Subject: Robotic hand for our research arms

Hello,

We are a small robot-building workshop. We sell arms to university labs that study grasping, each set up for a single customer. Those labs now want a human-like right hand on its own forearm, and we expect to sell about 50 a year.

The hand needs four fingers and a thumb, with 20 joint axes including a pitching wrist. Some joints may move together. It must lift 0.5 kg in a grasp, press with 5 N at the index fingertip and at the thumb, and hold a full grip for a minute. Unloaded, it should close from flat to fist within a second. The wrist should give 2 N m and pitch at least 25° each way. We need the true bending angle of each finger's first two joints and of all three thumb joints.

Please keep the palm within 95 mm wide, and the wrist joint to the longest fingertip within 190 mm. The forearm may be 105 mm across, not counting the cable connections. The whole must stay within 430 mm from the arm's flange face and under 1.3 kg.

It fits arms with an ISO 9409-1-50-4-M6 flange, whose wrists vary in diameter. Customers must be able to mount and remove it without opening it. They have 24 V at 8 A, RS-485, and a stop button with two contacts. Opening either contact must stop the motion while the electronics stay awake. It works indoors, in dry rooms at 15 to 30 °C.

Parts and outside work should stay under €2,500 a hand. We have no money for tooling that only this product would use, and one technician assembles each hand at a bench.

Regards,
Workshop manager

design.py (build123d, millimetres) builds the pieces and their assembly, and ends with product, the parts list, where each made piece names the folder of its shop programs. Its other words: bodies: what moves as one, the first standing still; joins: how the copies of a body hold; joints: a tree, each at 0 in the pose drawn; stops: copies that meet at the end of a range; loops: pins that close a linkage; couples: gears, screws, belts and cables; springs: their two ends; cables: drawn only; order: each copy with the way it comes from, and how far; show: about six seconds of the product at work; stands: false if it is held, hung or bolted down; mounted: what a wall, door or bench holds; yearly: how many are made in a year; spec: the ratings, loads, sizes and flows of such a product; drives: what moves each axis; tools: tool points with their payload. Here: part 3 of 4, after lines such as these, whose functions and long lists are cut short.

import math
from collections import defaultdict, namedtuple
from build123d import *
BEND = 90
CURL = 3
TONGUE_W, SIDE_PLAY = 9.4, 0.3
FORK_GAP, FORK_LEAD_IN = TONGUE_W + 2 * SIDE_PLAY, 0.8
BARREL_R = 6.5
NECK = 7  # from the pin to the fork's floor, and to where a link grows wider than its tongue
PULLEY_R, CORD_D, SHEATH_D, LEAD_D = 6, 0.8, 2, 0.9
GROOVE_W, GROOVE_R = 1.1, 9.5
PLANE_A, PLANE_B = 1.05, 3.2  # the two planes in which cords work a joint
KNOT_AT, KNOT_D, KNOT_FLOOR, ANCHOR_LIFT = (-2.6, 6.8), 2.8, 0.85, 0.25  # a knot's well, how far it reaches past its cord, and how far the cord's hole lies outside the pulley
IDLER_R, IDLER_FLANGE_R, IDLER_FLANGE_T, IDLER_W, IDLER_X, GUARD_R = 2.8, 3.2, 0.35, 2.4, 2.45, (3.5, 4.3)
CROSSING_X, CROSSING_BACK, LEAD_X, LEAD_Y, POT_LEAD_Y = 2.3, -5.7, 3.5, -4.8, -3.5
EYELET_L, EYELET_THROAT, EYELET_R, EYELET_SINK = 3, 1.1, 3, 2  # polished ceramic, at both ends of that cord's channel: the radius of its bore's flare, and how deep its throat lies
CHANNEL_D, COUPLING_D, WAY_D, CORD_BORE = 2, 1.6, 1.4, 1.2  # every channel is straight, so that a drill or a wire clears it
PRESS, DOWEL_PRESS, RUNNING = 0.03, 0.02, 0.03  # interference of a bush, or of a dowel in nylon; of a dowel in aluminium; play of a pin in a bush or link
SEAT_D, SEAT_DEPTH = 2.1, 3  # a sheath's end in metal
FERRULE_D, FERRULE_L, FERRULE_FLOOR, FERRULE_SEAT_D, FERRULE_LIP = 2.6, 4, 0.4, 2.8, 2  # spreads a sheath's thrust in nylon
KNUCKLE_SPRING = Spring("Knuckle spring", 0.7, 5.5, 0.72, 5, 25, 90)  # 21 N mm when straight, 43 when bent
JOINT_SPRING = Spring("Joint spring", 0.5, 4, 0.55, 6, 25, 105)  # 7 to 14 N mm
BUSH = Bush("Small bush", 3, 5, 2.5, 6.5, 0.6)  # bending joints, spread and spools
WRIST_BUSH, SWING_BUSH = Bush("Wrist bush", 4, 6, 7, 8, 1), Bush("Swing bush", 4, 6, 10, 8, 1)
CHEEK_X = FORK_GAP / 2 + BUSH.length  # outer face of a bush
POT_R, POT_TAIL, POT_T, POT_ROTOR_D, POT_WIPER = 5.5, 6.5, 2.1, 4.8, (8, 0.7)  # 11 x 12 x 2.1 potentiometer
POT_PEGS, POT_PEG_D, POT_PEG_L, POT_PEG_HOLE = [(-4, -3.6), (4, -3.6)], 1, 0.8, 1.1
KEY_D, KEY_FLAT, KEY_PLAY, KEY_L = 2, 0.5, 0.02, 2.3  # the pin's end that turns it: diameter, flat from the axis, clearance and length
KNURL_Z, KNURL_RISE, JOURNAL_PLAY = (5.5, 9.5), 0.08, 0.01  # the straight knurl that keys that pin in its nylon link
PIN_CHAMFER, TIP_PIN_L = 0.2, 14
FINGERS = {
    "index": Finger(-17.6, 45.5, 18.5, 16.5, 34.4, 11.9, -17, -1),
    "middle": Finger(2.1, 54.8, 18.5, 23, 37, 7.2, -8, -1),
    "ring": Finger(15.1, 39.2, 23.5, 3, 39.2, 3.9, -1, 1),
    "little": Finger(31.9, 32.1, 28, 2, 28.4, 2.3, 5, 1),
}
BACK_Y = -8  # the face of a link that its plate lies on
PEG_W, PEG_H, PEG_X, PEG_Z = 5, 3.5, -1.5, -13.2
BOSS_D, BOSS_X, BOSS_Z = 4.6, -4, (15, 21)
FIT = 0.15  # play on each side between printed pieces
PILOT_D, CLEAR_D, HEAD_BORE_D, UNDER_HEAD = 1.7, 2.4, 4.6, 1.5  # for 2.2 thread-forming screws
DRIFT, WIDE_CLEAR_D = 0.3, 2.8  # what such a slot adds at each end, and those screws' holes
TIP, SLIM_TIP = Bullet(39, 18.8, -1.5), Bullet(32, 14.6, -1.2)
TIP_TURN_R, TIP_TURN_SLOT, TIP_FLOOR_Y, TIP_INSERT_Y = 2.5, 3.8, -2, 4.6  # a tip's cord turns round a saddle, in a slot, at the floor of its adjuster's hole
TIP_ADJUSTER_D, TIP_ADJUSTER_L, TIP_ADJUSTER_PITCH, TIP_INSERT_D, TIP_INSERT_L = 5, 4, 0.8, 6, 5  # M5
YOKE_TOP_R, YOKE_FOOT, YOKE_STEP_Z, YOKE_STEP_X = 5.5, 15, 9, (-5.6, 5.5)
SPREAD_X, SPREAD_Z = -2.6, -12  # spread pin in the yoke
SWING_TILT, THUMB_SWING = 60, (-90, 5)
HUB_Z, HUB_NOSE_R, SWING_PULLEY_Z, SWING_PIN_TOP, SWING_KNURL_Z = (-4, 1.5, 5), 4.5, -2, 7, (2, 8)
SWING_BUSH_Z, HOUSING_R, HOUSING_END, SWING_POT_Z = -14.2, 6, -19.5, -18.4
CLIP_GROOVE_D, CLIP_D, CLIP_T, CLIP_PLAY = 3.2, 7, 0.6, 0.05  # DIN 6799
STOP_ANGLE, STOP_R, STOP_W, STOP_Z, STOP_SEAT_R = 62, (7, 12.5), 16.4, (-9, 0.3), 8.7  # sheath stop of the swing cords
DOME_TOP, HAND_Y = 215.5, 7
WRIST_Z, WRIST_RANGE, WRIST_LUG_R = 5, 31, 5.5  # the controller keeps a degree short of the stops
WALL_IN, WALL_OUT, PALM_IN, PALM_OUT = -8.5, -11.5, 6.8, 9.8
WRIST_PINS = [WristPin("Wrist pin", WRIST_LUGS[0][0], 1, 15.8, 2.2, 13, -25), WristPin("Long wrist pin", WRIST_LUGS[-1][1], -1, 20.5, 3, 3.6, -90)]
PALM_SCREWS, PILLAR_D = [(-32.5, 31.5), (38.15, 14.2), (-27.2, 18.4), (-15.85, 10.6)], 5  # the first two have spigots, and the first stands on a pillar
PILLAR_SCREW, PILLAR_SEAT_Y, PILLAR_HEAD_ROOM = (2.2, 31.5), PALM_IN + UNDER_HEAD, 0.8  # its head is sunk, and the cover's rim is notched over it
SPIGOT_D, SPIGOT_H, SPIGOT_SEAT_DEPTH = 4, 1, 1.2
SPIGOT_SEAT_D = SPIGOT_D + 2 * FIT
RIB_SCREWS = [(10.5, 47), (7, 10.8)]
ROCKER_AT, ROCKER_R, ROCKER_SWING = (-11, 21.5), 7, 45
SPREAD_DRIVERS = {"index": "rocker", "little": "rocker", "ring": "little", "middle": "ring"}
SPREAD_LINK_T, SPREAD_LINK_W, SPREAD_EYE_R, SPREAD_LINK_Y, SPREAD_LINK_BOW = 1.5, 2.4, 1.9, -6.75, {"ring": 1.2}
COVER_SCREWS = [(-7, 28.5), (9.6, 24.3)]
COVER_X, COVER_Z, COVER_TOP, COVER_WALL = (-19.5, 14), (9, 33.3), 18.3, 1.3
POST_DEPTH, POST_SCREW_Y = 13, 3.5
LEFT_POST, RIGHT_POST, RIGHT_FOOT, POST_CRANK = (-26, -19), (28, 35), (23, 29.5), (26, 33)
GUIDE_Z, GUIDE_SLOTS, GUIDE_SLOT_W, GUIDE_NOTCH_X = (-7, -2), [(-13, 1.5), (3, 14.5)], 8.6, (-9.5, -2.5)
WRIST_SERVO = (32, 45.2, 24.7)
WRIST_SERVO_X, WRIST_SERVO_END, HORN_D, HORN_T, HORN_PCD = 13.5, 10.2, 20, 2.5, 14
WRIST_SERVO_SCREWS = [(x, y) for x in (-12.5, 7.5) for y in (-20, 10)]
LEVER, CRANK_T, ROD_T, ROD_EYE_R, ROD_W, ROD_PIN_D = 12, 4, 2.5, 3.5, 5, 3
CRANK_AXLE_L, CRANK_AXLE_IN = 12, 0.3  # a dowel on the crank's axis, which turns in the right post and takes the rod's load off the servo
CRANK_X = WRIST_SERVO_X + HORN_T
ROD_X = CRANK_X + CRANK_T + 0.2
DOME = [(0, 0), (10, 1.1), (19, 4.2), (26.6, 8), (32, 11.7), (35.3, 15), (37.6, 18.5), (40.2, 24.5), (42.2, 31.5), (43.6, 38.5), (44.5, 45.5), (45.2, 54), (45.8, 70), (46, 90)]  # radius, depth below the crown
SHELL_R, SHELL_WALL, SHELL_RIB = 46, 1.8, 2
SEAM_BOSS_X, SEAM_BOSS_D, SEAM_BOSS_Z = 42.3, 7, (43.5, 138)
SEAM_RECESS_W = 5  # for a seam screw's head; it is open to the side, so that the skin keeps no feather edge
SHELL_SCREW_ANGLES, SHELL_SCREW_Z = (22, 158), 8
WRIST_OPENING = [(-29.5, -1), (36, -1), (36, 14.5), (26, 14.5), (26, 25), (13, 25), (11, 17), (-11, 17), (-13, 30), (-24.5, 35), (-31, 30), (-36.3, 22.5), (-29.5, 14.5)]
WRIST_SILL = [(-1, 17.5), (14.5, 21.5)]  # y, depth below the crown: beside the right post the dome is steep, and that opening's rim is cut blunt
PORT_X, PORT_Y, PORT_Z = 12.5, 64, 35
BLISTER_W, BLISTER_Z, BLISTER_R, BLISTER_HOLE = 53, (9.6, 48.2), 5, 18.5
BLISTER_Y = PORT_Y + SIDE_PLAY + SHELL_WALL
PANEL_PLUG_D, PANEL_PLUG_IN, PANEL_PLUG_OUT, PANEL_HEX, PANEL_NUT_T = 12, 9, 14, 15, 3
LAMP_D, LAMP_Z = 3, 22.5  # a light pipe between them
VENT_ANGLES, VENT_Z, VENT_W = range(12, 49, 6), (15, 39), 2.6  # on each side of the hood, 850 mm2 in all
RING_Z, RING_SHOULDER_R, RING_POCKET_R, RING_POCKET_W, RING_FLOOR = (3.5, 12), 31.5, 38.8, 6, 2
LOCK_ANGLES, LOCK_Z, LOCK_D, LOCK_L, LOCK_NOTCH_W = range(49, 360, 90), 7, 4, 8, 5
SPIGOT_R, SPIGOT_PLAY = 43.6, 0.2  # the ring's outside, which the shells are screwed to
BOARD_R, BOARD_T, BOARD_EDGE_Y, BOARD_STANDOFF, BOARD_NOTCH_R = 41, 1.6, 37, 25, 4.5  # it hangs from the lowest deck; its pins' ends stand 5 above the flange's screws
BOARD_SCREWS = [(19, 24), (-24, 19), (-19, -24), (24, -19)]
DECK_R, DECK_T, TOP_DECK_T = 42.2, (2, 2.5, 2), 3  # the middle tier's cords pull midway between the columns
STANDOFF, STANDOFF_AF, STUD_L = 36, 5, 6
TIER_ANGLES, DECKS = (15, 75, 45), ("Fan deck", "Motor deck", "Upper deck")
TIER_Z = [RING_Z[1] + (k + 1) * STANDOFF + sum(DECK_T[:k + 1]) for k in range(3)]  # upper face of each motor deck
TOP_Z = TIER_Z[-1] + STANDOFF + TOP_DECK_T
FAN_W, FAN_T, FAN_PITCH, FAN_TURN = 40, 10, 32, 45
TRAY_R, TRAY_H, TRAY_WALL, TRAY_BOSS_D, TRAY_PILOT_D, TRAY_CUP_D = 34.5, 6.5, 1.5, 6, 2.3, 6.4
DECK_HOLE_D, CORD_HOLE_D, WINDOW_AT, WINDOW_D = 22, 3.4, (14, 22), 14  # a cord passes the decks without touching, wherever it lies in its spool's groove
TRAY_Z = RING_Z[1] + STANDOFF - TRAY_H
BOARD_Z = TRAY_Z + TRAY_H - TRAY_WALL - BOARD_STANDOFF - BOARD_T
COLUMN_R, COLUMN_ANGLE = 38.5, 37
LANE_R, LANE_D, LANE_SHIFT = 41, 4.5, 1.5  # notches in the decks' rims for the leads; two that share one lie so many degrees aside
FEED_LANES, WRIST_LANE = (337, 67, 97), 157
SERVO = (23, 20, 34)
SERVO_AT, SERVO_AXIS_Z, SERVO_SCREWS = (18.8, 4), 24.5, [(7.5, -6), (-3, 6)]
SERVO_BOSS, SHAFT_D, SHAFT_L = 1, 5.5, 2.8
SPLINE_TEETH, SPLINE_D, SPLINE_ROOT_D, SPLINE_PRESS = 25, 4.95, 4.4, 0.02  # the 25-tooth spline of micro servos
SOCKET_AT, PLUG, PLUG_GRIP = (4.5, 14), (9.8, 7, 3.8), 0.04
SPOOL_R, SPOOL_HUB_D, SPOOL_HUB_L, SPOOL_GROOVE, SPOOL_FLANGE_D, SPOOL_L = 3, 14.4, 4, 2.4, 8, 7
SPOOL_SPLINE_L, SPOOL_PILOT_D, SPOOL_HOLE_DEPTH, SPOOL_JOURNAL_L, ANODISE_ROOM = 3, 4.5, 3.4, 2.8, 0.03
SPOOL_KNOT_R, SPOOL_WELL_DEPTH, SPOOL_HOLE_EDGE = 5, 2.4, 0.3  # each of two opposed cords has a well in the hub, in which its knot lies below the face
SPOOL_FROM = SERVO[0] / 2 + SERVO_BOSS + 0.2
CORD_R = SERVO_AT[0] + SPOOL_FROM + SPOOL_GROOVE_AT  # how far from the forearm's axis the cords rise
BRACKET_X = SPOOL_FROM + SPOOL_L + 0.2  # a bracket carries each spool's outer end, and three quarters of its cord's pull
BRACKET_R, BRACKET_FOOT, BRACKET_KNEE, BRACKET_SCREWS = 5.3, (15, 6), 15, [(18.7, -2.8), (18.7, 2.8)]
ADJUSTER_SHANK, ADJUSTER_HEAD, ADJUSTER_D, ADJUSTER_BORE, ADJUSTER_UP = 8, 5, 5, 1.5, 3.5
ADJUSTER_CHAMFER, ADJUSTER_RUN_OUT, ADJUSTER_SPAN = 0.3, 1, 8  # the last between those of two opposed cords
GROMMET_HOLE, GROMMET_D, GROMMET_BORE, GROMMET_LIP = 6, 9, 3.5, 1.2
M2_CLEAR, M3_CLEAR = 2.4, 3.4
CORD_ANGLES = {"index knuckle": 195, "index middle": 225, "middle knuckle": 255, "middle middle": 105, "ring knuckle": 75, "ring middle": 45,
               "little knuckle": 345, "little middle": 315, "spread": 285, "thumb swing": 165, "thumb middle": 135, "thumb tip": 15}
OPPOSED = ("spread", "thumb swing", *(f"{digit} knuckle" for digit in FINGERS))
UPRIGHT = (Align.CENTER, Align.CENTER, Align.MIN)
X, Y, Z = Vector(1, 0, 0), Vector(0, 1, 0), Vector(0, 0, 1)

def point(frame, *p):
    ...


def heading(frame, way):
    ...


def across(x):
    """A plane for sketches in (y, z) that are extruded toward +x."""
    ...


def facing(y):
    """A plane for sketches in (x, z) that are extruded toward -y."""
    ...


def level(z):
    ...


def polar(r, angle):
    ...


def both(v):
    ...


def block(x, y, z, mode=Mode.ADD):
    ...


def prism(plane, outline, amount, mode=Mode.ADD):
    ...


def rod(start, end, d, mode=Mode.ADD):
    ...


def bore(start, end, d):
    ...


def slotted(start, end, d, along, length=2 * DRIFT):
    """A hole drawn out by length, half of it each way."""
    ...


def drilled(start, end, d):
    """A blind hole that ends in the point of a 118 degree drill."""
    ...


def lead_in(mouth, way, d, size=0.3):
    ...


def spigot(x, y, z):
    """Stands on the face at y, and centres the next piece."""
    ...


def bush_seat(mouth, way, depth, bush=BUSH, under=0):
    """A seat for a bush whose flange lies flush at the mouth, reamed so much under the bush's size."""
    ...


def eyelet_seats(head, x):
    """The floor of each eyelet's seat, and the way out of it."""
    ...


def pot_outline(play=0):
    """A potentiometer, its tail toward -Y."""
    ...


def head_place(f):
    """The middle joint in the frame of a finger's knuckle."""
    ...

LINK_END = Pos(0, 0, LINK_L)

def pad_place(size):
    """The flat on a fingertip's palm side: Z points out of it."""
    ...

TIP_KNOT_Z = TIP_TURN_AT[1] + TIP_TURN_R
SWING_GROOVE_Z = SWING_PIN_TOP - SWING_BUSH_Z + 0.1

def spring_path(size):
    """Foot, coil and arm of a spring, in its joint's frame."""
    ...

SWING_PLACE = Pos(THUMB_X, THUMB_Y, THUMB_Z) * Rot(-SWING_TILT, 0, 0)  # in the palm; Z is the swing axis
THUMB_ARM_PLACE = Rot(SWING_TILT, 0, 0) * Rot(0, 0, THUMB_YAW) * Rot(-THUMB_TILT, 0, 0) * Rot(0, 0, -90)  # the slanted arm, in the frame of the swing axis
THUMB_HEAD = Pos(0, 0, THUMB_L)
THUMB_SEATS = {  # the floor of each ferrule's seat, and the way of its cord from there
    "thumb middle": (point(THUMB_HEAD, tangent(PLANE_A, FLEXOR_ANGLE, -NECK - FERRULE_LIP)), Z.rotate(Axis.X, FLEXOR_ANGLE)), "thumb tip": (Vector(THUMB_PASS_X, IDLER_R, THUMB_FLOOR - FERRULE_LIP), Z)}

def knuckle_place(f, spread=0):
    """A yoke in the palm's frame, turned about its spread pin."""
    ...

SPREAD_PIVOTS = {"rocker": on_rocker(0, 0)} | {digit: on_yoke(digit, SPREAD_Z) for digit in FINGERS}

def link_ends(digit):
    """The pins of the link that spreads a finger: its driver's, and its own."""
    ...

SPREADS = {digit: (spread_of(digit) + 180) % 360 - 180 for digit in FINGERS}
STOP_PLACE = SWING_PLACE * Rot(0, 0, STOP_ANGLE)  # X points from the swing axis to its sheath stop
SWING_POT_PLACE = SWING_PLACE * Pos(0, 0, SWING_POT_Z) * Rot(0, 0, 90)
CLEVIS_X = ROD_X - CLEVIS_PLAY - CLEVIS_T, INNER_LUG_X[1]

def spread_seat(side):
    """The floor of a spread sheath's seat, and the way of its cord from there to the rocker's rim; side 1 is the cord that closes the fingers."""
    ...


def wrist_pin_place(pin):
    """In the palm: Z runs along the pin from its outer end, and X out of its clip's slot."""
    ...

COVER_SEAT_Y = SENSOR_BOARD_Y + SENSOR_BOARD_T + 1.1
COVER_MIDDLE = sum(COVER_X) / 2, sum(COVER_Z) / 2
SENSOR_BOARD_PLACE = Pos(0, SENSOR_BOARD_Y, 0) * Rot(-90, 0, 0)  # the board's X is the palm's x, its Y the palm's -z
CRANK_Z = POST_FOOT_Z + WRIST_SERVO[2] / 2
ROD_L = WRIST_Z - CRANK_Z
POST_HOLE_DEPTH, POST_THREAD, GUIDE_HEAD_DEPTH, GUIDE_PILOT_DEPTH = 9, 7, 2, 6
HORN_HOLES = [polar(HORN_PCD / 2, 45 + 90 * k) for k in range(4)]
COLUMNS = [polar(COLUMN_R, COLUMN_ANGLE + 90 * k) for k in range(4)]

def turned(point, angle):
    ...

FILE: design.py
def tier_of(name):
    return [angle % 90 for angle in TIER_ANGLES].index(CORD_ANGLES[name] % 90)


def cord_spots(name, z=TOP_Z):
    """Where a servo's cord, and its opposed cord if it has one, pass the height z; opposed cords draw apart from spool to adjusters."""
    spool_z = TIER_Z[tier_of(name)] + SERVO_AXIS_Z
    half = SPOOL_R + (ADJUSTER_SPAN / 2 - SPOOL_R) * (z - spool_z) / (TOP_Z - spool_z)
    return [turned((CORD_R, SERVO_AT[1] + y), CORD_ANGLES[name]) for y in (both(half) if name in OPPOSED else (-SPOOL_R,))]


def deck_outline(holes, lanes=()):
    """A deck's disc with the columns' holes, more holes as (spot, diameter), and the notches for the leads."""
    with BuildSketch() as outline:
        Circle(DECK_R)
        for spot, d in (*((spot, M3_CLEAR) for spot in COLUMNS), *holes):
            with Locations(spot):
                Circle(d / 2, mode=Mode.SUBTRACT)
        for angle in lanes:
            with Locations(polar(DECK_R, angle)):
                SlotCenterToCenter(2 * (DECK_R - LANE_R), LANE_D, rotation=angle, mode=Mode.SUBTRACT)
    return outline.sketch

def motor_deck_outline(k):
    """Each deck has only the holes and notches that its own tier, the cords from below and the leads going up need."""
    quarter = [(WINDOW_AT, WINDOW_D), *(((SERVO_AT[0] + x, SERVO_AT[1] + y), M2_CLEAR) for x, y in SERVO_SCREWS + BRACKET_SCREWS)]
    holes = [(turned(spot, TIER_ANGLES[k] + angle), d) for angle in range(0, 360, 90) for spot, d in quarter]
    holes += [(spot, CORD_HOLE_D) for name in CORD_ANGLES if tier_of(name) < k for spot in cord_spots(name, TIER_Z[k])]
    return deck_outline([((0, 0), DECK_HOLE_D), *holes], (*FEED_LANES[min(k, 1):], WRIST_LANE))


def motor_deck(k, tapped=()):
    with BuildPart() as deck:
        extrude(motor_deck_outline(k), DECK_T[k])
        for x, y in tapped:
            bore((x, y, 0), (x, y, DECK_T[k]), 3)
    return deck.part


def make_fan_deck():
    return motor_deck(0, BOARD_SCREWS)


def make_motor_deck():
    return motor_deck(1)


def make_upper_deck():
    return motor_deck(2)


FAN_HOLES = [(x, y) for x in both(FAN_PITCH / 2) for y in both(FAN_PITCH / 2)]
FAN_SCREWS = [turned(spot, FAN_TURN) for spot in FAN_HOLES[::3]]


def make_fan_tray():
    """Its rim lies against the lowest deck. The board's standoffs reach up into four cups, and their studs hold it."""
    with BuildPart() as tray:
        Cylinder(TRAY_R, TRAY_H, align=UPRIGHT)
        bore((0, 0, TRAY_WALL), (0, 0, TRAY_H), 2 * (TRAY_R - TRAY_WALL))
        Hole(FAN_W / 2 - 1)
        for x, y in FAN_SCREWS:
            rod((x, y, 0), (x, y, TRAY_H), TRAY_BOSS_D)
            bore((x, y, 0), (x, y, TRAY_H), TRAY_PILOT_D)
        for x, y in BOARD_SCREWS:
            rod((x, y, 0), (x, y, TRAY_H), TRAY_CUP_D + 2)
            bore((x, y, 0), (x, y, TRAY_H - TRAY_WALL), TRAY_CUP_D)
            bore((x, y, 0), (x, y, TRAY_H), M3_CLEAR)
    return tray.part


ADJUSTERS = [spot for name in CORD_ANGLES for spot in cord_spots(name)]
POST_SCREWS = [(sum(foot) / 2, HAND_Y + y) for foot in (LEFT_POST, RIGHT_FOOT) for y in both(POST_SCREW_Y)]
WRIST_GROMMET, HAND_GROMMET = (-26, -12), (-2, 24)
TOP_WINDOWS = [((22, -11.5), 16), ((10, 24), 13), ((-14, 23.5), 12), ((22.5, 19.5), 8), ((-24.5, 18), 7), ((-24, -3.5), 6)]  # for the air, all beside the wrist's servo: 560 mm2


def top_deck_outline():
    return deck_outline([*TOP_WINDOWS, *((spot, M3_CLEAR) for spot in POST_SCREWS + WRIST_SERVO_SCREWS), *((spot, GROMMET_HOLE) for spot in (WRIST_GROMMET, HAND_GROMMET))])


def make_top_deck():
    with BuildPart() as deck:
        extrude(top_deck_outline(), TOP_DECK_T)
        with Locations(*ADJUSTERS):
            Hole(3 / 2)
    return deck.part


SPOOL_KNOTS = [(x, 0) for x in both(SPOOL_KNOT_R)]
SPOOL_JOURNAL_D = BUSH.bore - ANODISE_ROOM


def spline_outline(over=0):
    return [polar(((SPLINE_D, SPLINE_ROOT_D)[k % 2] + over) / 2, 180 * k / SPLINE_TEETH) for k in range(2 * SPLINE_TEETH)]


def make_spool():
    """It sits on the servo's spline, and its journal turns in the bracket's bush, which also keeps it on."""
    hub, rim, floor, journal = SPOOL_HUB_D / 2, SPOOL_FLANGE_D / 2, SPOOL_R - CORD_D / 2, SPOOL_JOURNAL_D / 2
    low, high, end = SPOOL_HUB_L, SPOOL_HUB_L + SPOOL_GROOVE, SPOOL_L + SPOOL_JOURNAL_L
    with BuildPart() as spool:
        with BuildSketch(Plane.XZ):
            Polygon((0, 0), (hub, 0), (hub, low), (floor, low), (floor, high), (rim, high), (rim, SPOOL_L), (journal, SPOOL_L), (journal, end - 0.3), (journal - 0.3, end), (0, end), align=None)
        revolve(axis=Axis.Z)
        bore((0, 0, 0), (0, 0, SPOOL_HOLE_DEPTH), SPOOL_PILOT_D)
        prism(Plane.XY, spline_outline(), SPOOL_SPLINE_L, Mode.SUBTRACT)
        for x, y in SPOOL_KNOTS:
            drilled((x, y, 0), (x, y, SPOOL_WELL_DEPTH), KNOT_D)
            bore((x, y, 0), (x, y, low), CORD_BORE)
            lead_in((x, y, low), -Z, CORD_BORE, SPOOL_HOLE_EDGE)
    return spool.part


def make_spool_bracket():
    """Stands on z = 0, in its servo's frame."""
    (toe, foot_h), back = BRACKET_FOOT, BRACKET_X + BUSH.length
    with BuildPart() as bracket:
        prism(facing(BRACKET_R), [(toe, 0), (back, 0), (back, SERVO_AXIS_Z), (BRACKET_X, SERVO_AXIS_Z), (BRACKET_X, BRACKET_KNEE), (toe, foot_h)], 2 * BRACKET_R)
        rod((BRACKET_X, 0, SERVO_AXIS_Z), (back, 0, SERVO_AXIS_Z), 2 * BRACKET_R)
        bush_seat((BRACKET_X, 0, SERVO_AXIS_Z), X, BUSH.length)
        for x, y in BRACKET_SCREWS:
            bore((x, y, 0), (x, y, 5.6), PILOT_D)
    return bracket.part


def make_adjuster():
    """A hollow M3 screw: the sheath seats in its head, and unscrewing it tightens the cord."""
    with BuildPart() as screw:
        Cylinder(ADJUSTER_D / 2, ADJUSTER_HEAD, align=UPRIGHT)
        rod((0, 0, 0), (0, 0, -ADJUSTER_SHANK), 3)
        chamfer(screw.faces().sort_by(Axis.Z)[0].edges(), ADJUSTER_CHAMFER)
        Hole(ADJUSTER_BORE / 2)
        drilled((0, 0, ADJUSTER_HEAD), (0, 0, ADJUSTER_HEAD - SEAT_DEPTH), SEAT_D)
    return screw.part


def dome_solid(inset, side):
    """The forearm's outer body, or with inset the room inside it, for the shell on that side."""
    outer = Edge.make_spline([Vector(r, DOME_TOP - depth) for r, depth in DOME], [Vector(1, 0), Vector(0, -1)])
    points = [outer @ (k / 24) + (outer % (k / 24)).rotate(Axis.Z, -90) * inset for k in range(25)]
    with BuildPart() as body:
        with BuildSketch(Plane.XZ.rotated((0, 0, -90 * side))):
            with BuildLine():
                crown = Spline(points, tangents=[(1, 0), (0, -1)])
                Polyline(crown @ 1, (SHELL_R - inset, RING_Z[0] - inset), (0, RING_Z[0] - inset), crown @ 0)
            make_face()
        revolve(axis=Axis.Z)
    return body.part


SEAM_SCREWS = [(x, z) for z in SEAM_BOSS_Z for x in both(SEAM_BOSS_X)]
SEAM_SEAT_Y = 3


def shell_half(side):
    """side is -1 for the half behind the back of the hand, 1 for the half on the palm side."""
    with BuildPart() as inside:
        for z in (RING_Z[1] + SHELL_RIB, *TIER_Z):  # ribs that stand on the foot ring, and centre the shell on the decks
            rod((0, 0, z - SHELL_RIB), (0, 0, z), 2 * SHELL_R)
            bore((0, 0, z - SHELL_RIB), (0, 0, z), 2 * (DECK_R + SIDE_PLAY))
        add(ring(2 * SHELL_R, 2 * (SPIGOT_R + SPIGOT_PLAY), RING_Z[1] - RING_Z[0]).moved(Pos(0, 0, RING_Z[0])))
        for x, z in SEAM_SCREWS:
            rod((x, 0, z), (x, side * SHELL_R / 2, z), SEAM_BOSS_D)
        add(dome_solid(SHELL_WALL / 2, side), mode=Mode.INTERSECT)
    with BuildPart() as shell:
        add(dome_solid(0, side))
        add(dome_solid(SHELL_WALL, side), mode=Mode.SUBTRACT)
        add(inside.part)
        block(both(2 * SHELL_R), (0, -side * 2 * SHELL_R), (0, 2 * DOME_TOP), Mode.SUBTRACT)
        for angle in SHELL_SCREW_ANGLES:
            bore((*polar(SPIGOT_R, side * angle), SHELL_SCREW_Z), (*polar(SHELL_R + 1, side * angle), SHELL_SCREW_Z), 2.9)
            bore((*polar(SHELL_R - 0.3, side * angle), SHELL_SCREW_Z), (*polar(SHELL_R + 1, side * angle), SHELL_SCREW_Z), 5)
        for angle in LOCK_ANGLES:
            with BuildSketch(Plane(Rot(0, 0, angle) * across(SPIGOT_R - 1).location)):
                SlotCenterPoint((0, 0), (0, LOCK_Z), LOCK_NOTCH_W)
            extrude(amount=2 * SHELL_WALL, mode=Mode.SUBTRACT)
    return shell.part


def make_front_shell():
    with BuildPart() as shell:
        add(shell_half(-1))
        for x, z in SEAM_SCREWS:
            spigot(x, 0, z)
            bore((x, SPIGOT_H, z), (x, SEAM_SEAT_Y - 10.2, z), PILOT_D)
    return shell.part


def blister(inset):
    """The hood over the two panel plugs, or with inset the room inside it."""
    low, high = BLISTER_Z
    with BuildPart() as body:
        with BuildSketch(facing(BLISTER_Y - inset)):
            with Locations((0, (low + high) / 2)):
                RectangleRounded(BLISTER_W - 2 * inset, high - low - 2 * inset, BLISTER_R - inset)
        extrude(amount=BLISTER_Y / 2)
        if not inset:
            fillet(body.faces().sort_by(Axis.Y)[-1].edges(), 1.5)
            bore((0, 0, 0), (0, 0, 2 * high), 2 * SHELL_R - SHELL_WALL)
    return body.part


def make_rear_shell():
    with BuildPart() as shell:
        add(shell_half(1))
        for x, z in SEAM_SCREWS:
            bore((x, 0, z), (x, SEAM_SEAT_Y, z), WIDE_CLEAR_D)
            flank = math.copysign(SHELL_R, x)
            slotted((flank, SEAM_SEAT_Y, z), (flank, SHELL_R, z), SEAM_RECESS_W, X, 2 * (SHELL_R - SEAM_BOSS_X))
        # The left seam's two spigots locate the halves; the right seam's have room all round
        low_left, low_right, high_left, high_right = (Vector(x, 0, z) for x, z in SEAM_SCREWS)
        bore(low_left, low_left + Y * SPIGOT_SEAT_DEPTH, SPIGOT_SEAT_D)
        slotted(high_left, high_left + Y * SPIGOT_SEAT_DEPTH, SPIGOT_SEAT_D, Z)
        for mouth in (low_right, high_right):
            bore(mouth, mouth + Y * SPIGOT_SEAT_DEPTH, SPIGOT_SEAT_D + 2 * DRIFT)
        with BuildSketch(level(DOME_TOP + 1)) as opening:
            Polygon(*WRIST_OPENING, align=None)
            fillet([v for v in opening.vertices() if v.Y > 0], 2)
        extrude(amount=-28, mode=Mode.SUBTRACT)
        over_sill = [*((y, DOME_TOP - depth) for y, depth in WRIST_SILL), *((y, DOME_TOP) for y, _ in WRIST_SILL[::-1])]
        prism(across(RIGHT_POST[0]), over_sill, SHELL_R, Mode.SUBTRACT)
        add(blister(0))
        add(blister(SHELL_WALL), mode=Mode.SUBTRACT)
        for x, z, d in (*((x, PORT_Z, BLISTER_HOLE) for x in both(PORT_X)), (0, LAMP_Z, LAMP_D + 2 * FIT)):
            bore((x, BLISTER_Y - SHELL_WALL, z), (x, BLISTER_Y, z), d)
        for angle in (*VENT_ANGLES, *(180 - angle for angle in VENT_ANGLES)):
            with BuildSketch(Plane(Rot(0, 0, angle) * across(SPIGOT_R - 1).location)):
                with Locations((0, sum(VENT_Z) / 2)):
                    SlotOverall(VENT_Z[1] - VENT_Z[0], VENT_W, rotation=90)
            extrude(amount=2 * SHELL_WALL, mode=Mode.SUBTRACT)
    return shell.part


def main_board_outline():
    with BuildSketch() as outline:
        Circle(BOARD_R)
        with Locations((0, BOARD_EDGE_Y)):
            Rectangle(2 * BOARD_R, BOARD_R, align=(Align.CENTER, Align.MIN), mode=Mode.SUBTRACT)
        with Locations(*COLUMNS):
            Circle(BOARD_NOTCH_R, mode=Mode.SUBTRACT)
    return outline.sketch


def make_main_board():
    with BuildPart() as board:
        extrude(main_board_outline(), BOARD_T)
        with Locations(*BOARD_SCREWS):
            Hole(3.2 / 2)
    return board.part


# ================================================================ bought parts
def screw(d, length, head_d, head_h, drive, pointed=False, sunk=False):
    """The head stands on z = 0; a countersunk head lies under it."""
    r, top = d / 2, 0 if sunk else head_h
    tip = [(0.2, -length), (r, 0.8 * d - length)] if pointed else [(r - 0.12 * d, -length), (r, 0.12 * d - length)]
    head = [(r, r - head_d / 2), (head_d / 2, 0)] if sunk else [(r, 0), (head_d / 2, 0), (head_d / 2, 0.45 * head_h), (0.33 * head_d, head_h)]
    with BuildPart() as part:
        with BuildSketch(Plane.XZ):
            Polygon((0, -length), *tip, *head, (0, top), align=None)
        revolve(axis=Axis.Z)
        with BuildSketch(level(top)):
            if drive == "cross":
                Rectangle(0.5 * head_d, 0.12 * head_d)
                Rectangle(0.12 * head_d, 0.5 * head_d)
            else:
                RegularPolygon(drive / 2, 6, major_radius=False)
        extrude(amount=-0.55 * head_h, mode=Mode.SUBTRACT)
    return part.part


def tapping_screw(length):
    return screw(2.2, length, 4.2, 1.8, "cross", pointed=True)


def dowel(d, length):
    with BuildPart() as pin:
        Cylinder(d / 2, length, align=UPRIGHT)
        chamfer(pin.edges().filter_by(GeomType.CIRCLE), 0.1 * d)
    return pin.part


def ring(outside, inside, length):
    with BuildPart() as part:
        Cylinder(outside / 2, length, align=UPRIGHT)
        Hole(inside / 2)
    return part.part


def flanged_bush(b):
    """From z = 0, with its flange at the upper end."""
    with BuildPart() as part:
        Cylinder((b.outside + PRESS) / 2, b.length, align=UPRIGHT)
        chamfer(part.faces().sort_by(Axis.Z)[0].edges(), 0.2)
        rod((0, 0, b.length - b.flange_t), (0, 0, b.length), b.flange_d)
        Hole((b.bore + RUNNING) / 2)
    return part.part


def make_tip_pin():
    """Its middle third is swollen by three grooves."""
    with BuildPart() as pin:
        add(dowel(BUSH.bore - JOURNAL_PLAY, TIP_PIN_L))
        rod((0, 0, TIP_PIN_L / 3), (0, 0, 2 * TIP_PIN_L / 3), BUSH.bore + KNURL_RISE)
    return pin.part


def make_clip():
    with BuildPart() as clip:
        add(ring(CLIP_D, CLIP_GROOVE_D, CLIP_T))
        block((0, CLIP_D), both(0.42 * CLIP_GROOVE_D), (0, CLIP_T), Mode.SUBTRACT)
    return clip.part


def hexagon(across_flats, length):
    with BuildSketch() as outline:
        RegularPolygon(across_flats / 2, 6, major_radius=False)
    extrude(outline.sketch, length)


def make_panel_plug():
    """Its collar stands on z = 0; the cable's socket screws onto the part above."""
    with BuildPart() as plug:
        hexagon(PANEL_HEX, PANEL_NUT_T)
        rod((0, 0, -PANEL_PLUG_IN), (0, 0, PANEL_PLUG_OUT), PANEL_PLUG_D)
        bore((0, 0, PANEL_PLUG_OUT), (0, 0, PANEL_NUT_T + 2), PANEL_PLUG_D - 3.5)
    return plug.part


def make_panel_nut():
    with BuildPart() as nut:
        hexagon(PANEL_HEX, PANEL_NUT_T)
        Hole(PANEL_PLUG_D / 2)
    return nut.part


LIGHT_PIPE_L = 28


def make_light_pipe():
    """Its head stands on z = 0."""
    with BuildPart() as pipe:
        rod((0, 0, 0), (0, 0, -LIGHT_PIPE_L), LAMP_D)
        rod((0, 0, 0), (0, 0, 0.8), LAMP_D + 1.5)
    return pipe.part


def make_tip_insert():
    """Heat-set; its face is on z = 0."""
    with BuildPart() as insert:
        rod((0, 0, 0), (0, 0, -TIP_INSERT_L), TIP_INSERT_D)
        Hole(TIP_ADJUSTER_D / 2)
    return insert.part


def make_lock_nut():
    with BuildPart() as nut:
        with BuildSketch():
            RegularPolygon(5.5 / 2, 6, major_radius=False)
            Circle(3 / 2, mode=Mode.SUBTRACT)
        extrude(amount=1.5)
    return nut.part


def standoff(length):
    with BuildPart() as post:
        hexagon(STANDOFF_AF, length)
        rod((0, 0, 0), (0, 0, -STUD_L), 3)
        bore((0, 0, length), (0, 0, length - STUD_L - 1), 3)
    return post.part


LOCK_TIP_D = 0.4


def make_lock_screw():
    """Its socket's face is on z = 0, and its 90 degree point toward -Z."""
    r, tip = LOCK_D / 2, LOCK_TIP_D / 2
    with BuildPart() as part:
        with BuildSketch(Plane.XZ):
            Polygon((0, -LOCK_L), (tip, -LOCK_L), (r, r - tip - LOCK_L), (r, 0), (0, 0), align=None)
        revolve(axis=Axis.Z)
        with BuildSketch():
            RegularPolygon(r / 2, 6, major_radius=False)
        extrude(amount=-2.5, mode=Mode.SUBTRACT)
    return part.part


def make_eyelet():
    """From z = 0; its bore is an arc, narrowest in the middle."""
    throat, half = EYELET_THROAT / 2, EYELET_L / 2
    mouth = throat + EYELET_R - math.sqrt(EYELET_R ** 2 - half ** 2)
    with BuildPart() as eyelet:
        with BuildSketch(Plane.XZ):
            with BuildLine():
                wall = ThreePointArc((mouth, 0), (throat, half), (mouth, EYELET_L))
                Polyline(wall @ 1, (FERRULE_D / 2, EYELET_L), (FERRULE_D / 2, 0), wall @ 0)
            make_face()
        revolve(axis=Axis.Z)
    return eyelet.part


def make_ferrule():
    """Its floor is on z = 0."""
    with BuildPart() as cap:
        Cylinder(FERRULE_D / 2, FERRULE_L, align=UPRIGHT)
        Hole(CORD_BORE / 2)
        bore((0, 0, FERRULE_FLOOR), (0, 0, FERRULE_L), SHEATH_D + 0.05)
    return cap.part


def make_grommet():
    """Its groove takes a sheet that lies under z = 0."""
    with BuildPart() as grommet:
        rod((0, 0, 0), (0, 0, -TOP_DECK_T), GROMMET_HOLE)
        rod((0, 0, 0), (0, 0, GROMMET_LIP), GROMMET_D)
        rod((0, 0, -TOP_DECK_T), (0, 0, -TOP_DECK_T - GROMMET_LIP), GROMMET_D)
        Hole(GROMMET_BORE / 2)
    return grommet.part


def make_sensor():
    """A flat potentiometer on z = 0, its terminals toward -Y."""
    with BuildPart() as case:
        extrude(pot_outline(), POT_T)
        Hole(POT_ROTOR_D / 2 + 0.05)
        for x, y in POT_PEGS:
            rod((x, y, 0), (x, y, -POT_PEG_L), POT_PEG_D)
        with Locations((0, 0, POT_T / 2)):
            Cylinder(POT_WIPER[0] / 2 + 0.2, POT_WIPER[1] + 0.1, mode=Mode.SUBTRACT)
    return case.part


def make_sensor_rotor():
    """Its wiper is shut in the case; its D hole slides onto the pin."""
    with BuildPart() as rotor:
        with BuildSketch(level(0.1)):
            Circle(KEY_D / 2)
            with Locations((KEY_FLAT, 0)):
                Rectangle(KEY_D, KEY_D, align=(Align.MIN, Align.CENTER), mode=Mode.SUBTRACT)
        key = extrude(amount=POT_T, mode=Mode.PRIVATE)
        rod((0, 0, 0.1), (0, 0, POT_T), POT_ROTOR_D)
        with Locations((0, 0, POT_T / 2)):
            Cylinder(POT_WIPER[0] / 2, POT_WIPER[1])
        add(key, mode=Mode.SUBTRACT)
    return rotor.part


SERVO_THREAD, WRIST_SERVO_THREAD, SHAFT_IN, PLUG_IN = 5, 8, 4, 4


def socket(x, side):
    """A keyed three-pin socket in a servo's side."""
    block((x - PLUG[0] / 2, x + PLUG[0] / 2), (side, side - math.copysign(PLUG_IN, side)), (SOCKET_AT[1] - PLUG[2] / 2, SOCKET_AT[1] + PLUG[2] / 2), Mode.SUBTRACT)
    block((x - 2, x + 2), (side, side - math.copysign(PLUG_IN, side)), (SOCKET_AT[1], SOCKET_AT[1] + PLUG[2] / 2 + 0.8), Mode.SUBTRACT)


def make_servo():
    """Stands on z = 0, its output toward +X."""
    face = SERVO[0] / 2
    with BuildPart() as case:
        Box(*SERVO, align=UPRIGHT)
        fillet(case.edges().filter_by(Axis.X), 1.5)
        rod((face, 0, SERVO_AXIS_Z), (face + SERVO_BOSS, 0, SERVO_AXIS_Z), 10)
        bore((face + SERVO_BOSS, 0, SERVO_AXIS_Z), (face - SHAFT_IN, 0, SERVO_AXIS_Z), SHAFT_D + 0.06)
        for x, y in SERVO_SCREWS:
            bore((x, y, 0), (x, y, SERVO_THREAD), 2)
        for side in both(SERVO[1] / 2):
            socket(SOCKET_AT[0], side)
    return case.part


def make_servo_shaft():
    """z = 0 is the shoulder that the spool seats on."""
    with BuildPart() as shaft:
        rod((0, 0, 0), (0, 0, SERVO[0] / 2 - SHAFT_IN - SPOOL_FROM + 0.05), SHAFT_D)
        prism(Plane.XY, spline_outline(SPLINE_PRESS), SHAFT_L)
    return shaft.part


def make_bus_plug():
    """Its face is at y = 0, and it goes in toward -Y."""
    with BuildPart() as plug:
        block(both((PLUG[0] + PLUG_GRIP) / 2), (0, PLUG[1]), both((PLUG[2] + PLUG_GRIP) / 2))
        block(both(1.9), (0, PLUG[1]), (0, PLUG[2] / 2 + 0.7))
    return plug.part


WRIST_PLUG_Y = WRIST_GROMMET[1]


def make_wrist_servo():
    """Lies on z = 0 in the forearm's frame, its output toward +X."""
    x0, y1, axis = WRIST_SERVO_X - WRIST_SERVO[0], HAND_Y + WRIST_SERVO_END, WRIST_SERVO[2] / 2
    with BuildPart() as case:
        block((x0, WRIST_SERVO_X), (y1 - WRIST_SERVO[1], y1), (0, WRIST_SERVO[2]))
        fillet(case.edges().filter_by(Axis.X), 3)
        bore((WRIST_SERVO_X, HAND_Y, axis), (WRIST_SERVO_X - 6, HAND_Y, axis), 8.06)
        for x, y in WRIST_SERVO_SCREWS:
            bore((x, y, 0), (x, y, WRIST_SERVO_THREAD), 3)
        z = SOCKET_AT[1]
        block((x0, x0 + PLUG_IN), (WRIST_PLUG_Y - PLUG[0] / 2, WRIST_PLUG_Y + PLUG[0] / 2), (z - PLUG[2] / 2, z + PLUG[2] / 2), Mode.SUBTRACT)
        block((x0, x0 + PLUG_IN), (WRIST_PLUG_Y - 2, WRIST_PLUG_Y + 2), (z, z + PLUG[2] / 2 + 0.8), Mode.SUBTRACT)
    return case.part


def make_wrist_horn():
    """z = 0 is the face that the crank is screwed to."""
    with BuildPart() as horn:
        rod((0, 0, 0), (0, 0, 0.1 - HORN_T), HORN_D)
        rod((0, 0, 0), (0, 0, -HORN_T - 5.95), 8)
        with Locations(*HORN_HOLES):
            Hole(2 / 2)
    return horn.part


def make_fan():
    with BuildPart() as fan:
        with BuildSketch():
            RectangleRounded(FAN_W, FAN_W, 3)
            Circle(FAN_W / 2 - 1, mode=Mode.SUBTRACT)
            Circle(FAN_W / 4)
            with PolarLocations(FAN_W / 3, 7):
                Rectangle(FAN_W / 3, 1, rotation=25)
            with Locations(*FAN_HOLES):
                Circle(M3_CLEAR / 2, mode=Mode.SUBTRACT)
        extrude(amount=FAN_T)
    return fan.part


# ================================================================ where each piece goes, what moves, and the order of assembly
PLACES, BODIES = defaultdict(list), defaultdict(list, forearm=[])
JOINS, JOINTS, STOPS, LOOPS, COUPLES, SPRINGS, DRIVES = [], [], [], [], [], [], []
FRAMES, FORKS, LINKS = {}, {}, {}
MOTORS, CROSSES = {}, {}  # by joint: its servo's two parts, and the joint that its cord crosses on an idler
HAND = Pos(0, HAND_Y, DOME_TOP)
WORLD = Location()


def pointing(origin, z_dir, x_dir=None):
    return Location(Plane(origin=origin, x_dir=x_dir, z_dir=z_dir))


def numbers(v):
    return [round(c, 4) for c in v]


def fit(piece, body, place):
    """Places a copy of a piece on a body, and gives the copy's name."""
    PLACES[piece].append(place)
    BODIES[body].append(f"{piece}-{len(PLACES[piece])}")
    return BODIES[body][-1]


def link(piece, body, place):
    FRAMES[body], LINKS[body] = place, fit(piece, body, place)
    return LINKS[body]


def join(a, b, how="press"):
    JOINS.append([a, b, how])


def put(copies, frame=None, way=Z, travel=20):
    step = {"put": [copies] if isinstance(copies, str) else list(copies)}
    return step if frame is None else step | {"from": numbers(heading(frame, way)), "travel": travel}


def aside(name, steps, frame=None, way=Z, travel=20):
    """Builds a group aside, and puts it in."""
    return [{"group": name, "steps": steps}, put("@" + name, frame, way, travel)]


def screws(piece, body, frame, spots, way, travel=20):
    """Screws whose heads bear at the spots and look along way."""
    return put([fit(piece, body, frame * pointing(spot, way)) for spot in spots], frame, way, travel)


def hinge(name, on, frame, axis, swing=None):
    JOINTS.append({"name": name, "type": "hinge", "on": on, "moves": name, "at": numbers(frame.position), "axis": numbers(heading(frame, axis))} | ({"range": list(swing)} if swing else {}))


def bush(size, body, place, seat):
    """Presses a bush into its seat, along its own Z."""
    copy = fit(size.name, body, place)
    join(copy, seat)
    return put(copy, place, Z, size.length + 2)


def sensor(fixed, moving, place, turned_place, seat):
    """Pushes a potentiometer onto a pin's flat and its pegs into their holes, and bonds its rim."""
    case, rotor = fit("Angle sensor", fixed, place), fit("Angle sensor rotor", moving, turned_place)
    join(case, seat, "glue")
    return put([case, rotor], place, Z, 5)


def by_path(step, frame, *moves):
    """The same step by several straight moves, from its place outward."""
    return {"put": step["put"], "path": [numbers(heading(frame, move)) for move in moves]}


def ferrule(body, frame, floor, way, travel=5):
    """Seats a sheath's ferrule, open toward way."""
    cap = fit("Ferrule", body, frame * pointing(floor, way))
    join(cap, LINKS[body], "glue")
    return put(cap, frame, way, travel)


def eyelets(body, head, x):
    """Bonds an eyelet into each end of a link's channel."""
    steps = []
    for floor, out in eyelet_seats(head, x):
        place = FRAMES[body] * pointing(floor, out)
        eyelet = fit("Eyelet", body, place)
        join(eyelet, LINKS[body], "glue")
        steps.append(put(eyelet, place, Z, 2.5 * NECK))
    return steps


def idler(on, beyond):
    """It is laid into its guard from the palm side, with its turn of cord on it; the pin then holds it."""
    body, place = f"{on} idler", FRAMES[on] * pointing((IDLER_X, 0, 0), X, Y)
    wheel = link("Idler", body, place)
    hinge(body, on, place, -Z)
    COUPLES.append({"follows": body, "drive": beyond, "ratio": round(PULLEY_R / IDLER_R, 3), "cable": True})
    CROSSES[beyond] = on
    return put(wheel, FRAMES[on], Y, 15)


def torsion(size, body, on):
    """Winds a spring onto its tongue."""
    frame, path = FORKS[body], spring_path(size)
    spring = fit(size.name, body, frame)
    SPRINGS.append({"copy": spring, "from": [on, numbers(point(frame, path @ 0))], "to": [body, numbers(point(frame, path @ 1))]})
    return put(spring, frame, -X, 8)


def bending_joint(body, on, piece, frame, posed, sensor_side=0, beyond=None):
    """Hinges a link in the fork at frame; beyond is the joint whose cord crosses this one.
    Gives the steps that close the joint: the far bush, which guides the pin; the idler; the pin, whose knurl stops short of that; the near bush."""
    FORKS[body], bent = frame, frame * Rot(-posed, 0, 0)
    tongue_copy, side = link(piece, body, bent), sensor_side or 1
    hinge(body, on, frame, -X, (-posed, BEND - posed))
    STOPS.append({"joint": body, "at": -posed, "between": [tongue_copy, LINKS[on]]})
    far, near = (bush(BUSH, on, frame * pointing((s * FORK_GAP / 2, 0, 0), X * s), LINKS[on]) for s in (1, -1))
    pin_piece, reach = ("Joint pin", CHEEK_X) if sensor_side else ("Tip pin", TIP_PIN_L / 2)
    pin = fit(pin_piece, body, bent * pointing((-side * reach, 0, 0), X * side, Y * side))
    join(pin, tongue_copy)
    closing = [far, *([idler(body, beyond)] if beyond else []), put(pin, frame, -X, 20), near]
    if sensor_side:
        seat = pointing((side * CHEEK_X, 0, 0), X * side, Y * side)
        closing.append(sensor(on, body, frame * seat, bent * seat, LINKS[on]))
    return closing


def outer_links(digit, root, head, link_piece, tip_piece, tip_size):
    """Pentagon, middle link, long plate and tip on a root. Gives the steps that go on the root."""
    middle, tip, thumb = f"{digit} middle", f"{digit} tip", digit == "thumb"
    seat_y = BACK_Y + PEG_H + UNDER_HEAD
    middle_pin = bending_joint(middle, root, link_piece, head, CURL, 1, tip if thumb else None)
    end = FRAMES[middle] * LINK_END
    tip_pin = bending_joint(tip, middle, tip_piece, end, CURL, int(thumb))
    middle_spring, tip_spring = torsion(KNUCKLE_SPRING if thumb else JOINT_SPRING, middle, root), torsion(JOINT_SPRING, tip, middle)
    pad_frame = FRAMES[tip] * pad_place(tip_size)
    pad = fit("Tip pad", tip, pad_frame)
    join(pad, LINKS[tip], "glue")
    insert_frame = FRAMES[tip] * pointing((PLANE_A, TIP_INSERT_Y, TIP_KNOT_Z), Y)
    insert = fit("Tip insert", tip, insert_frame)
    join(insert, LINKS[tip])
    tip_steps = [put(LINKS[tip]), put(insert, insert_frame, Z, 12), screws("Tip adjuster", tip, insert_frame, [(0, 0, -TIP_ADJUSTER_L)], Z, 10), tip_spring, put(pad, pad_frame, Z, 5)]
    middle_steps = [put(LINKS[middle]), *(eyelets(middle, LINK_END, PLANE_A) if thumb else []), put(fit("Long plate", middle, FRAMES[middle]), FRAMES[middle], -Y, 8),
                    screws("Plate screw", middle, FRAMES[middle], [(BOSS_X, seat_y, z) for z in BOSS_Z], Y), *aside(tip, tip_steps, end, Z, 18), *tip_pin, middle_spring]
    return [put(fit("Pentagon", root, head), head, -Y, 8), screws("Plate screw", root, head, [(PEG_X, seat_y, PEG_Z)], Y),
            *aside(middle, middle_steps, head, Z, 18), *middle_pin]


def spread_pins(body, pivot, tails):
    """The pivot pin of a yoke or of the rocker, the pins that its links hang on, and its spacer; all are points in the palm."""
    pins = [fit("Spread pin", body, HAND * pointing(pivot + Y * (WALL_IN - BUSH.length + 0.1), Y))]
    pins += [fit("Tail pin", body, HAND * pointing(tail + Y * (SPREAD_LINK_Y - SPREAD_LINK_T), Y)) for tail in tails]
    for pin in pins:
        join(pin, LINKS[body])
    return [put(pins, HAND, -Y, 22), put(fit("Yoke spacer", body, HAND * pointing(pivot + Y * WALL_IN, Y)), HAND, -Y, 6)]


def spread_body(name):
    return "spread" if name == "rocker" else f"{name} spread"


def driving_pins(name):
    return [link_ends(digit)[0] for digit, driver in SPREAD_DRIVERS.items() if driver == name]

def finger(digit, f):
    """Gives the steps that build a finger on its yoke."""
    yoke, knuckle, frame = spread_body(digit), f"{digit} knuckle", HAND * knuckle_place(f)
    link("Yoke", yoke, frame)
    hinge(yoke, "wrist", frame * Pos(SPREAD_X, 0, SPREAD_Z), Y, sorted((0, round(SPREADS[digit], 2))))
    pins = spread_pins(yoke, SPREAD_PIVOTS[digit], [link_ends(digit)[1], *driving_pins(digit)])
    sleeve = fit("Lead sleeve", yoke, frame * Pos(LEAD_X, LEAD_Y, -YOKE_FOOT))
    join(sleeve, LINKS[yoke], "glue")
    closing = bending_joint(knuckle, yoke, f"{digit.capitalize()} root", frame, f.flex, f.sensor, f"{digit} middle")
    tip = ("Slim tip", SLIM_TIP) if digit == "little" else ("Fingertip", TIP)
    root_steps = [put(LINKS[knuckle]), *eyelets(knuckle, head_place(f), PLANE_B), *outer_links(digit, knuckle, FRAMES[knuckle] * head_place(f), "Middle link", *tip)]
    COUPLES.append({"follows": f"{digit} tip", "drive": f"{digit} middle", "ratio": 1, "cable": True})
    return [put(LINKS[yoke]), *pins, put(sleeve, frame, -Z, 12), *aside(knuckle, root_steps, frame, Z, 18), *closing]


def spread_links():
    """The links are laid on the palm's back wall, and the pins of rocker and yokes are lowered into them."""
    copies = []
    for digit, driver in SPREAD_DRIVERS.items():
        body, (start, end) = f"{digit} spread link", (pin + Y * SPREAD_LINK_Y for pin in link_ends(digit))
        copies.append(link(body.capitalize(), body, HAND * pointing(start, -Y, end - start)))
        hinge(body, spread_body(driver), FRAMES[body], -Z)
        LOOPS.append({"between": [body, spread_body(digit)], "at": numbers(point(HAND, end)), "axis": [0, 1, 0]})
    return [put(copy, HAND, Y, 20) for copy in copies]


def thumb():
    """Gives the steps that set the thumb in its housing: bush, sensor, the thumb on its pin, and the clip."""
    body, axis, pot = "thumb swing", HAND * SWING_PLACE, HAND * SWING_POT_PLACE
    root = link("Thumb root", body, axis)
    FRAMES[body] = arm = axis * THUMB_ARM_PLACE
    hinge(body, "wrist", axis, Z, THUMB_SWING)
    pin = fit("Swing pin", body, axis * pointing((0, 0, SWING_PIN_TOP), -Z, Y))
    clip = fit("Swing clip", body, axis * Pos(0, 0, SWING_PIN_TOP - SWING_GROOVE_Z - CLIP_T - CLIP_PLAY / 2))
    join(pin, root)
    join(clip, pin, "snap")
    steps = [put(root), put(pin, axis, -Z, 14), *outer_links("thumb", body, arm * THUMB_HEAD, "Thumb link", "Slim tip", SLIM_TIP),
             *(by_path(ferrule(body, arm, floor, -along), arm, -along * FERRULE_L, Y * GROOVE_R) for floor, along in THUMB_SEATS.values())]
    return [bush(SWING_BUSH, "wrist", axis * Pos(0, 0, SWING_BUSH_Z), LINKS["wrist"]), by_path(sensor("wrist", body, pot, pot, LINKS["wrist"]), pot, Z * (POT_PEG_L + 0.2), Y * 3 * POT_TAIL),
            *aside(body, steps, axis, Z, 25), put(clip, axis, -X, 15)]


def hand():
    """Gives the steps that build the hand."""
    palm, plate = link("Palm body", "wrist", HAND), fit("Palm plate", "wrist", HAND)
    hinge("wrist", "forearm", HAND * Pos(0, 0, WRIST_Z), -X, both(WRIST_RANGE))
    STOPS.extend({"joint": "wrist", "at": angle, "between": [palm, "Right post-1"]} for angle in both(WRIST_RANGE))
    ferrules = [ferrule("wrist", HAND, floor, -way, 8) for floor, way in map(spread_seat, both(1))]
    ferrules += [ferrule("wrist", HAND * STOP_PLACE, (STOP_SEAT_R, y, SWING_PULLEY_Z), X) for y in both(PULLEY_R)]
    back_bushes = [bush(BUSH, "wrist", HAND * pointing(pivot + Y * (WALL_IN - BUSH.length), Y), palm) for pivot in SPREAD_PIVOTS.values()]
    plate_bushes = [bush(BUSH, "wrist", HAND * pointing(pivot + Y * (PALM_IN + BUSH.length), -Y), plate) for pivot in SPREAD_PIVOTS.values()]
    rocker = link("Spread rocker", "spread", HAND * pointing(SPREAD_PIVOTS["rocker"] - Y * BARREL_R, Y, X))
    hinge("spread", "wrist", FRAMES["spread"], Z, (0, ROCKER_SWING))
    movers = aside("rocker", [put(rocker), *spread_pins("spread", SPREAD_PIVOTS["rocker"], driving_pins("rocker"))], HAND, Y, 30)
    for digit, f in FINGERS.items():
        movers += aside(f"{digit} finger", finger(digit, f), HAND, Y, 60)
    pad = fit("Palm pad", "wrist", HAND * pointing((COVER_MIDDLE[0], COVER_TOP, COVER_MIDDLE[1]), Y, X))
    cover = fit("Palm cover", "wrist", HAND)
    join(pad, cover, "glue")
    return [put(palm), *ferrules, *back_bushes, put(fit("Central rib", "wrist", HAND), HAND, -Y, 15),
            screws("Plate screw", "wrist", HAND, [(x, WALL_OUT + UNDER_HEAD, z) for x, z in RIB_SCREWS], Y), *spread_links(), *movers,
            *aside("palm plate", [put(plate), *plate_bushes], HAND, Y, 20),
            screws("Long plate screw", "wrist", HAND, [*((x, PALM_OUT, z) for x, z in PALM_SCREWS), (PILLAR_SCREW[0], PILLAR_SEAT_Y, PILLAR_SCREW[1])], Y),
            put(fit("Sensor board", "wrist", HAND * SENSOR_BOARD_PLACE), HAND, Y, 15), put(cover, HAND, Y, 15),
            screws("Plate screw", "wrist", HAND, [(x, COVER_SEAT_Y, z) for x, z in COVER_SCREWS], Y), put(pad, HAND, Y, 5), *thumb()]


# A finger servo runs free at 420 degrees a second and stalls at 1 N m. Its current limit is set to 0.7 N m at most, and the wrist servo's to 3 N m.
SERVO_LIMIT, WRIST_RATED, WRIST_LIMIT = 0.7, 2, 3
RATINGS = {"knuckle": (0.5, 180), "middle": (0.5, 180), "spread": (0.5, 160), "thumb swing": (0.5, 120), "thumb middle": (0.4, 180), "thumb tip": (0.2, 180)}  # N m, degrees a second at light load


def servo_place(name):
    return Pos(0, 0, TIER_Z[tier_of(name)]) * Rot(0, 0, CORD_ANGLES[name]) * Pos(SERVO_AT)


def cord_ratio(name):
    return (ROCKER_R if name == "spread" else PULLEY_R) / SPOOL_R


def servo(name, last):
    """A servo with its spool, bracket and plugs, which works the joint of that name through its cord; that is knotted in the spool first."""
    frame, body, under = servo_place(name), f"{name} spool", -DECK_T[tier_of(name)]
    shoulder = frame * pointing((SPOOL_FROM, 0, SERVO_AXIS_Z), X, Y)
    case, shaft, spool = fit("Servo", "forearm", frame), fit("Servo shaft", body, shoulder), link("Spool", body, shoulder)
    join(spool, shaft)
    hinge(body, "forearm", shoulder, Z)
    COUPLES.append({"follows": body, "drive": name, "ratio": round(cord_ratio(name), 3), "cable": True})
    MOTORS[name] = [case, shaft]
    steps = [put([case, shaft]), put(spool, shoulder, Z, 8)]
    for side in (-1,) if last else both(1):
        plug = fit("Bus plug", "forearm", frame * Pos(SOCKET_AT[0], side * (SERVO[1] / 2 - PLUG_IN), SOCKET_AT[1]) * Rot(0, 0, 90 - side * 90))
        join(plug, case)
        steps.append(put(plug, frame, Y * side, 8))
    bracket = fit("Spool bracket", "forearm", frame)
    bearing = bush(BUSH, "forearm", frame * pointing((BRACKET_X + BUSH.length, 0, SERVO_AXIS_Z), -X), bracket)
    return [*aside(f"{name} servo", steps, frame, Z, 40), screws("Servo screw", "forearm", frame, [(x, y, under) for x, y in SERVO_SCREWS], -Z, 10),
            *aside(f"{name} bracket", [put(bracket), bearing], frame, X, 10), screws("Plate screw", "forearm", frame, [(x, y, under) for x, y in BRACKET_SCREWS], -Z, 10)]


CHAIN_STARTS = (15, 75, 135)  # each tier is one daisy chain, which begins with the servo at this angle


def chain(tier):
    at = {angle: name for name, angle in CORD_ANGLES.items()}
    return [at[(CHAIN_STARTS[tier] + 90 * k) % 360] for k in range(4)]


def columns(z):
    return put([fit("Standoff", "forearm", Pos(x, y, z) * Rot(0, 0, COLUMN_ANGLE + 90 * k + 30)) for k, (x, y) in enumerate(COLUMNS)], WORLD, Z, 15)


def under_deck():
    """Gives the steps that hang the fan's tray and the main board under the lowest deck."""
    tray = Pos(0, 0, TRAY_Z)
    steps = [put(fit("Fan tray", "forearm", tray)), put(fit("Fan", "forearm", tray * Pos(0, 0, -FAN_T) * Rot(0, 0, FAN_TURN)), tray, -Z, 10),
             screws("Fan screw", "forearm", tray, [(x, y, -FAN_T) for x, y in FAN_SCREWS], -Z)]
    return [*aside("fan", steps, tray, -Z, 10), screws("Board standoff", "forearm", tray, [(x, y, TRAY_H - TRAY_WALL) for x, y in BOARD_SCREWS], -Z),
            put(fit("Main board", "forearm", Pos(0, 0, BOARD_Z)), WORLD, -Z, 10), screws("Deck screw", "forearm", WORLD, [(x, y, BOARD_Z) for x, y in BOARD_SCREWS], -Z)]


def tier(k):
    steps = [put(fit(DECKS[k], "forearm", Pos(0, 0, TIER_Z[k] - DECK_T[k]))), *(step for name in chain(k) for step in servo(name, name == chain(k)[-1])), *(under_deck() if k == 0 else [])]
    return [*aside(f"tier {k + 1}", steps, WORLD, Z, 40), columns(TIER_Z[k])]


def post(piece, ear, foot, more_bushes=()):
    copy, deck = fit(piece, "forearm", HAND), Pos(0, HAND_Y, TOP_Z - TOP_DECK_T)
    bushes = [bush(WRIST_BUSH, "forearm", HAND * place, copy) for place in (pointing((ear[1] - WRIST_BUSH.length, 0, WRIST_Z), X), *more_bushes)]
    return [*aside(piece.lower(), [put(copy), *bushes], WORLD, Z, 40), screws("Deck screw", "forearm", deck, [(sum(foot) / 2, y, 0) for y in both(POST_SCREW_Y)], -Z)]


def adjusters(side):
    """Those on the right go in before the post that overhangs one of them, the others after the wrist's servo."""
    spots = [Pos(x, y, TOP_Z) for x, y in ADJUSTERS if x * side > 0]
    return [put([fit("Lock nut", "forearm", spot * Rot(0, 0, 30)) for spot in spots], WORLD, Z, 10), put([fit("Adjuster", "forearm", spot * Pos(0, 0, ADJUSTER_UP)) for spot in spots], WORLD, Z, 15)]


def wrist():
    """Gives the steps that build the top deck with the wrist's drive, and those that pin the hand to it."""
    deck, under = Pos(0, 0, TOP_Z), -TOP_DECK_T
    axle = HAND * pointing((CRANK_X, 0, CRANK_Z), X, Y)
    eye = HAND * pointing((ROD_X, LEVER, CRANK_Z), X, Y)
    case, horn = fit("Wrist servo", "forearm", deck), fit("Wrist servo horn", "wrist crank", axle)
    crank, rod_copy = link("Wrist crank", "wrist crank", axle), link("Wrist rod", "wrist rod", eye)
    crank_pin, crank_axle = fit("Crank pin", "wrist crank", axle * Pos(LEVER, 0, 0)), fit("Crank axle", "wrist crank", axle * Pos(0, 0, CRANK_AXLE_IN))
    rod_pin = fit("Rod pin", "wrist", HAND * pointing((CLEVIS_X[0], LEVER, WRIST_Z), X))
    plug = fit("Bus plug", "forearm", deck * Pos(WRIST_SERVO_X - WRIST_SERVO[0] + PLUG_IN, WRIST_PLUG_Y, SOCKET_AT[1]) * Rot(0, 0, 90))
    for a, b in ((crank_pin, crank), (crank_axle, crank), (plug, case), (rod_pin, LINKS["wrist"])):
        join(a, b)
    pinning = []
    for size in WRIST_PINS:
        place = HAND * wrist_pin_place(size)
        pin, clip = fit(size.name, "wrist", place), fit("Wrist clip", "wrist", place * Pos(0, 0, size.groove + CLIP_PLAY / 2) * Rot(0, 0, 180))
        join(pin, LINKS["wrist"])
        join(clip, pin, "snap")
        pinning += [put(pin, place, -Z, 30), put(clip, place, X, 12)]
    hinge("wrist crank", "forearm", axle, -Z)
    hinge("wrist rod", "wrist crank", eye, -Z)
    LOOPS.append({"between": ["wrist rod", "wrist"], "at": numbers(point(eye, 0, ROD_L, ROD_T / 2)), "axis": [1, 0, 0]})
    DRIVES.append({"joint": "wrist", "by": [case, horn], "rated": WRIST_RATED, "peak": WRIST_LIMIT, "speed": 90, "brake": False})
    crank_steps = [put(crank), put(crank_axle, axle, Z, 10), put(rod_copy, axle, Z, 5), put(crank_pin, axle, Z, 10)]
    group, step = aside("wrist drive", [put([case, horn]), *aside("crank", crank_steps, axle, Z, 10), screws("Horn screw", "wrist crank", axle, [(x, y, CRANK_T) for x, y in HORN_HOLES], Z)])
    crank_bush = pointing((RIGHT_FOOT[0] - WRIST_BUSH.flange_t + WRIST_BUSH.length, 0, CRANK_Z), -X)
    z = sum(GUIDE_Z) / 2
    steps = [put(fit("Top deck", "forearm", deck * Pos(0, 0, under))), *adjusters(1), *post("Right post", RIGHT_POST, RIGHT_FOOT, [crank_bush]), group, by_path(step, deck, -X * WRIST_BUSH.length, Z * 70),
             screws("Frame screw", "forearm", deck, [(x, y, under) for x, y in WRIST_SERVO_SCREWS], -Z), put(plug, deck, -X, 8),
             put([fit("Grommet", "forearm", deck * Pos(spot)) for spot in (WRIST_GROMMET, HAND_GROMMET)], deck, Z, 10),
             *adjusters(-1), *post("Left post", LEFT_POST, LEFT_POST), put(fit("Cord guide", "forearm", HAND), HAND, -Y, 20),
             screws("Long plate screw", "forearm", HAND, [(LEFT_POST[0] + GUIDE_HEAD_DEPTH, 0, z)], -X), screws("Long plate screw", "forearm", HAND, [(RIGHT_POST[1] - GUIDE_HEAD_DEPTH, 0, z)], X)]
    return steps, [*pinning, put(rod_pin, HAND, X, 30)]
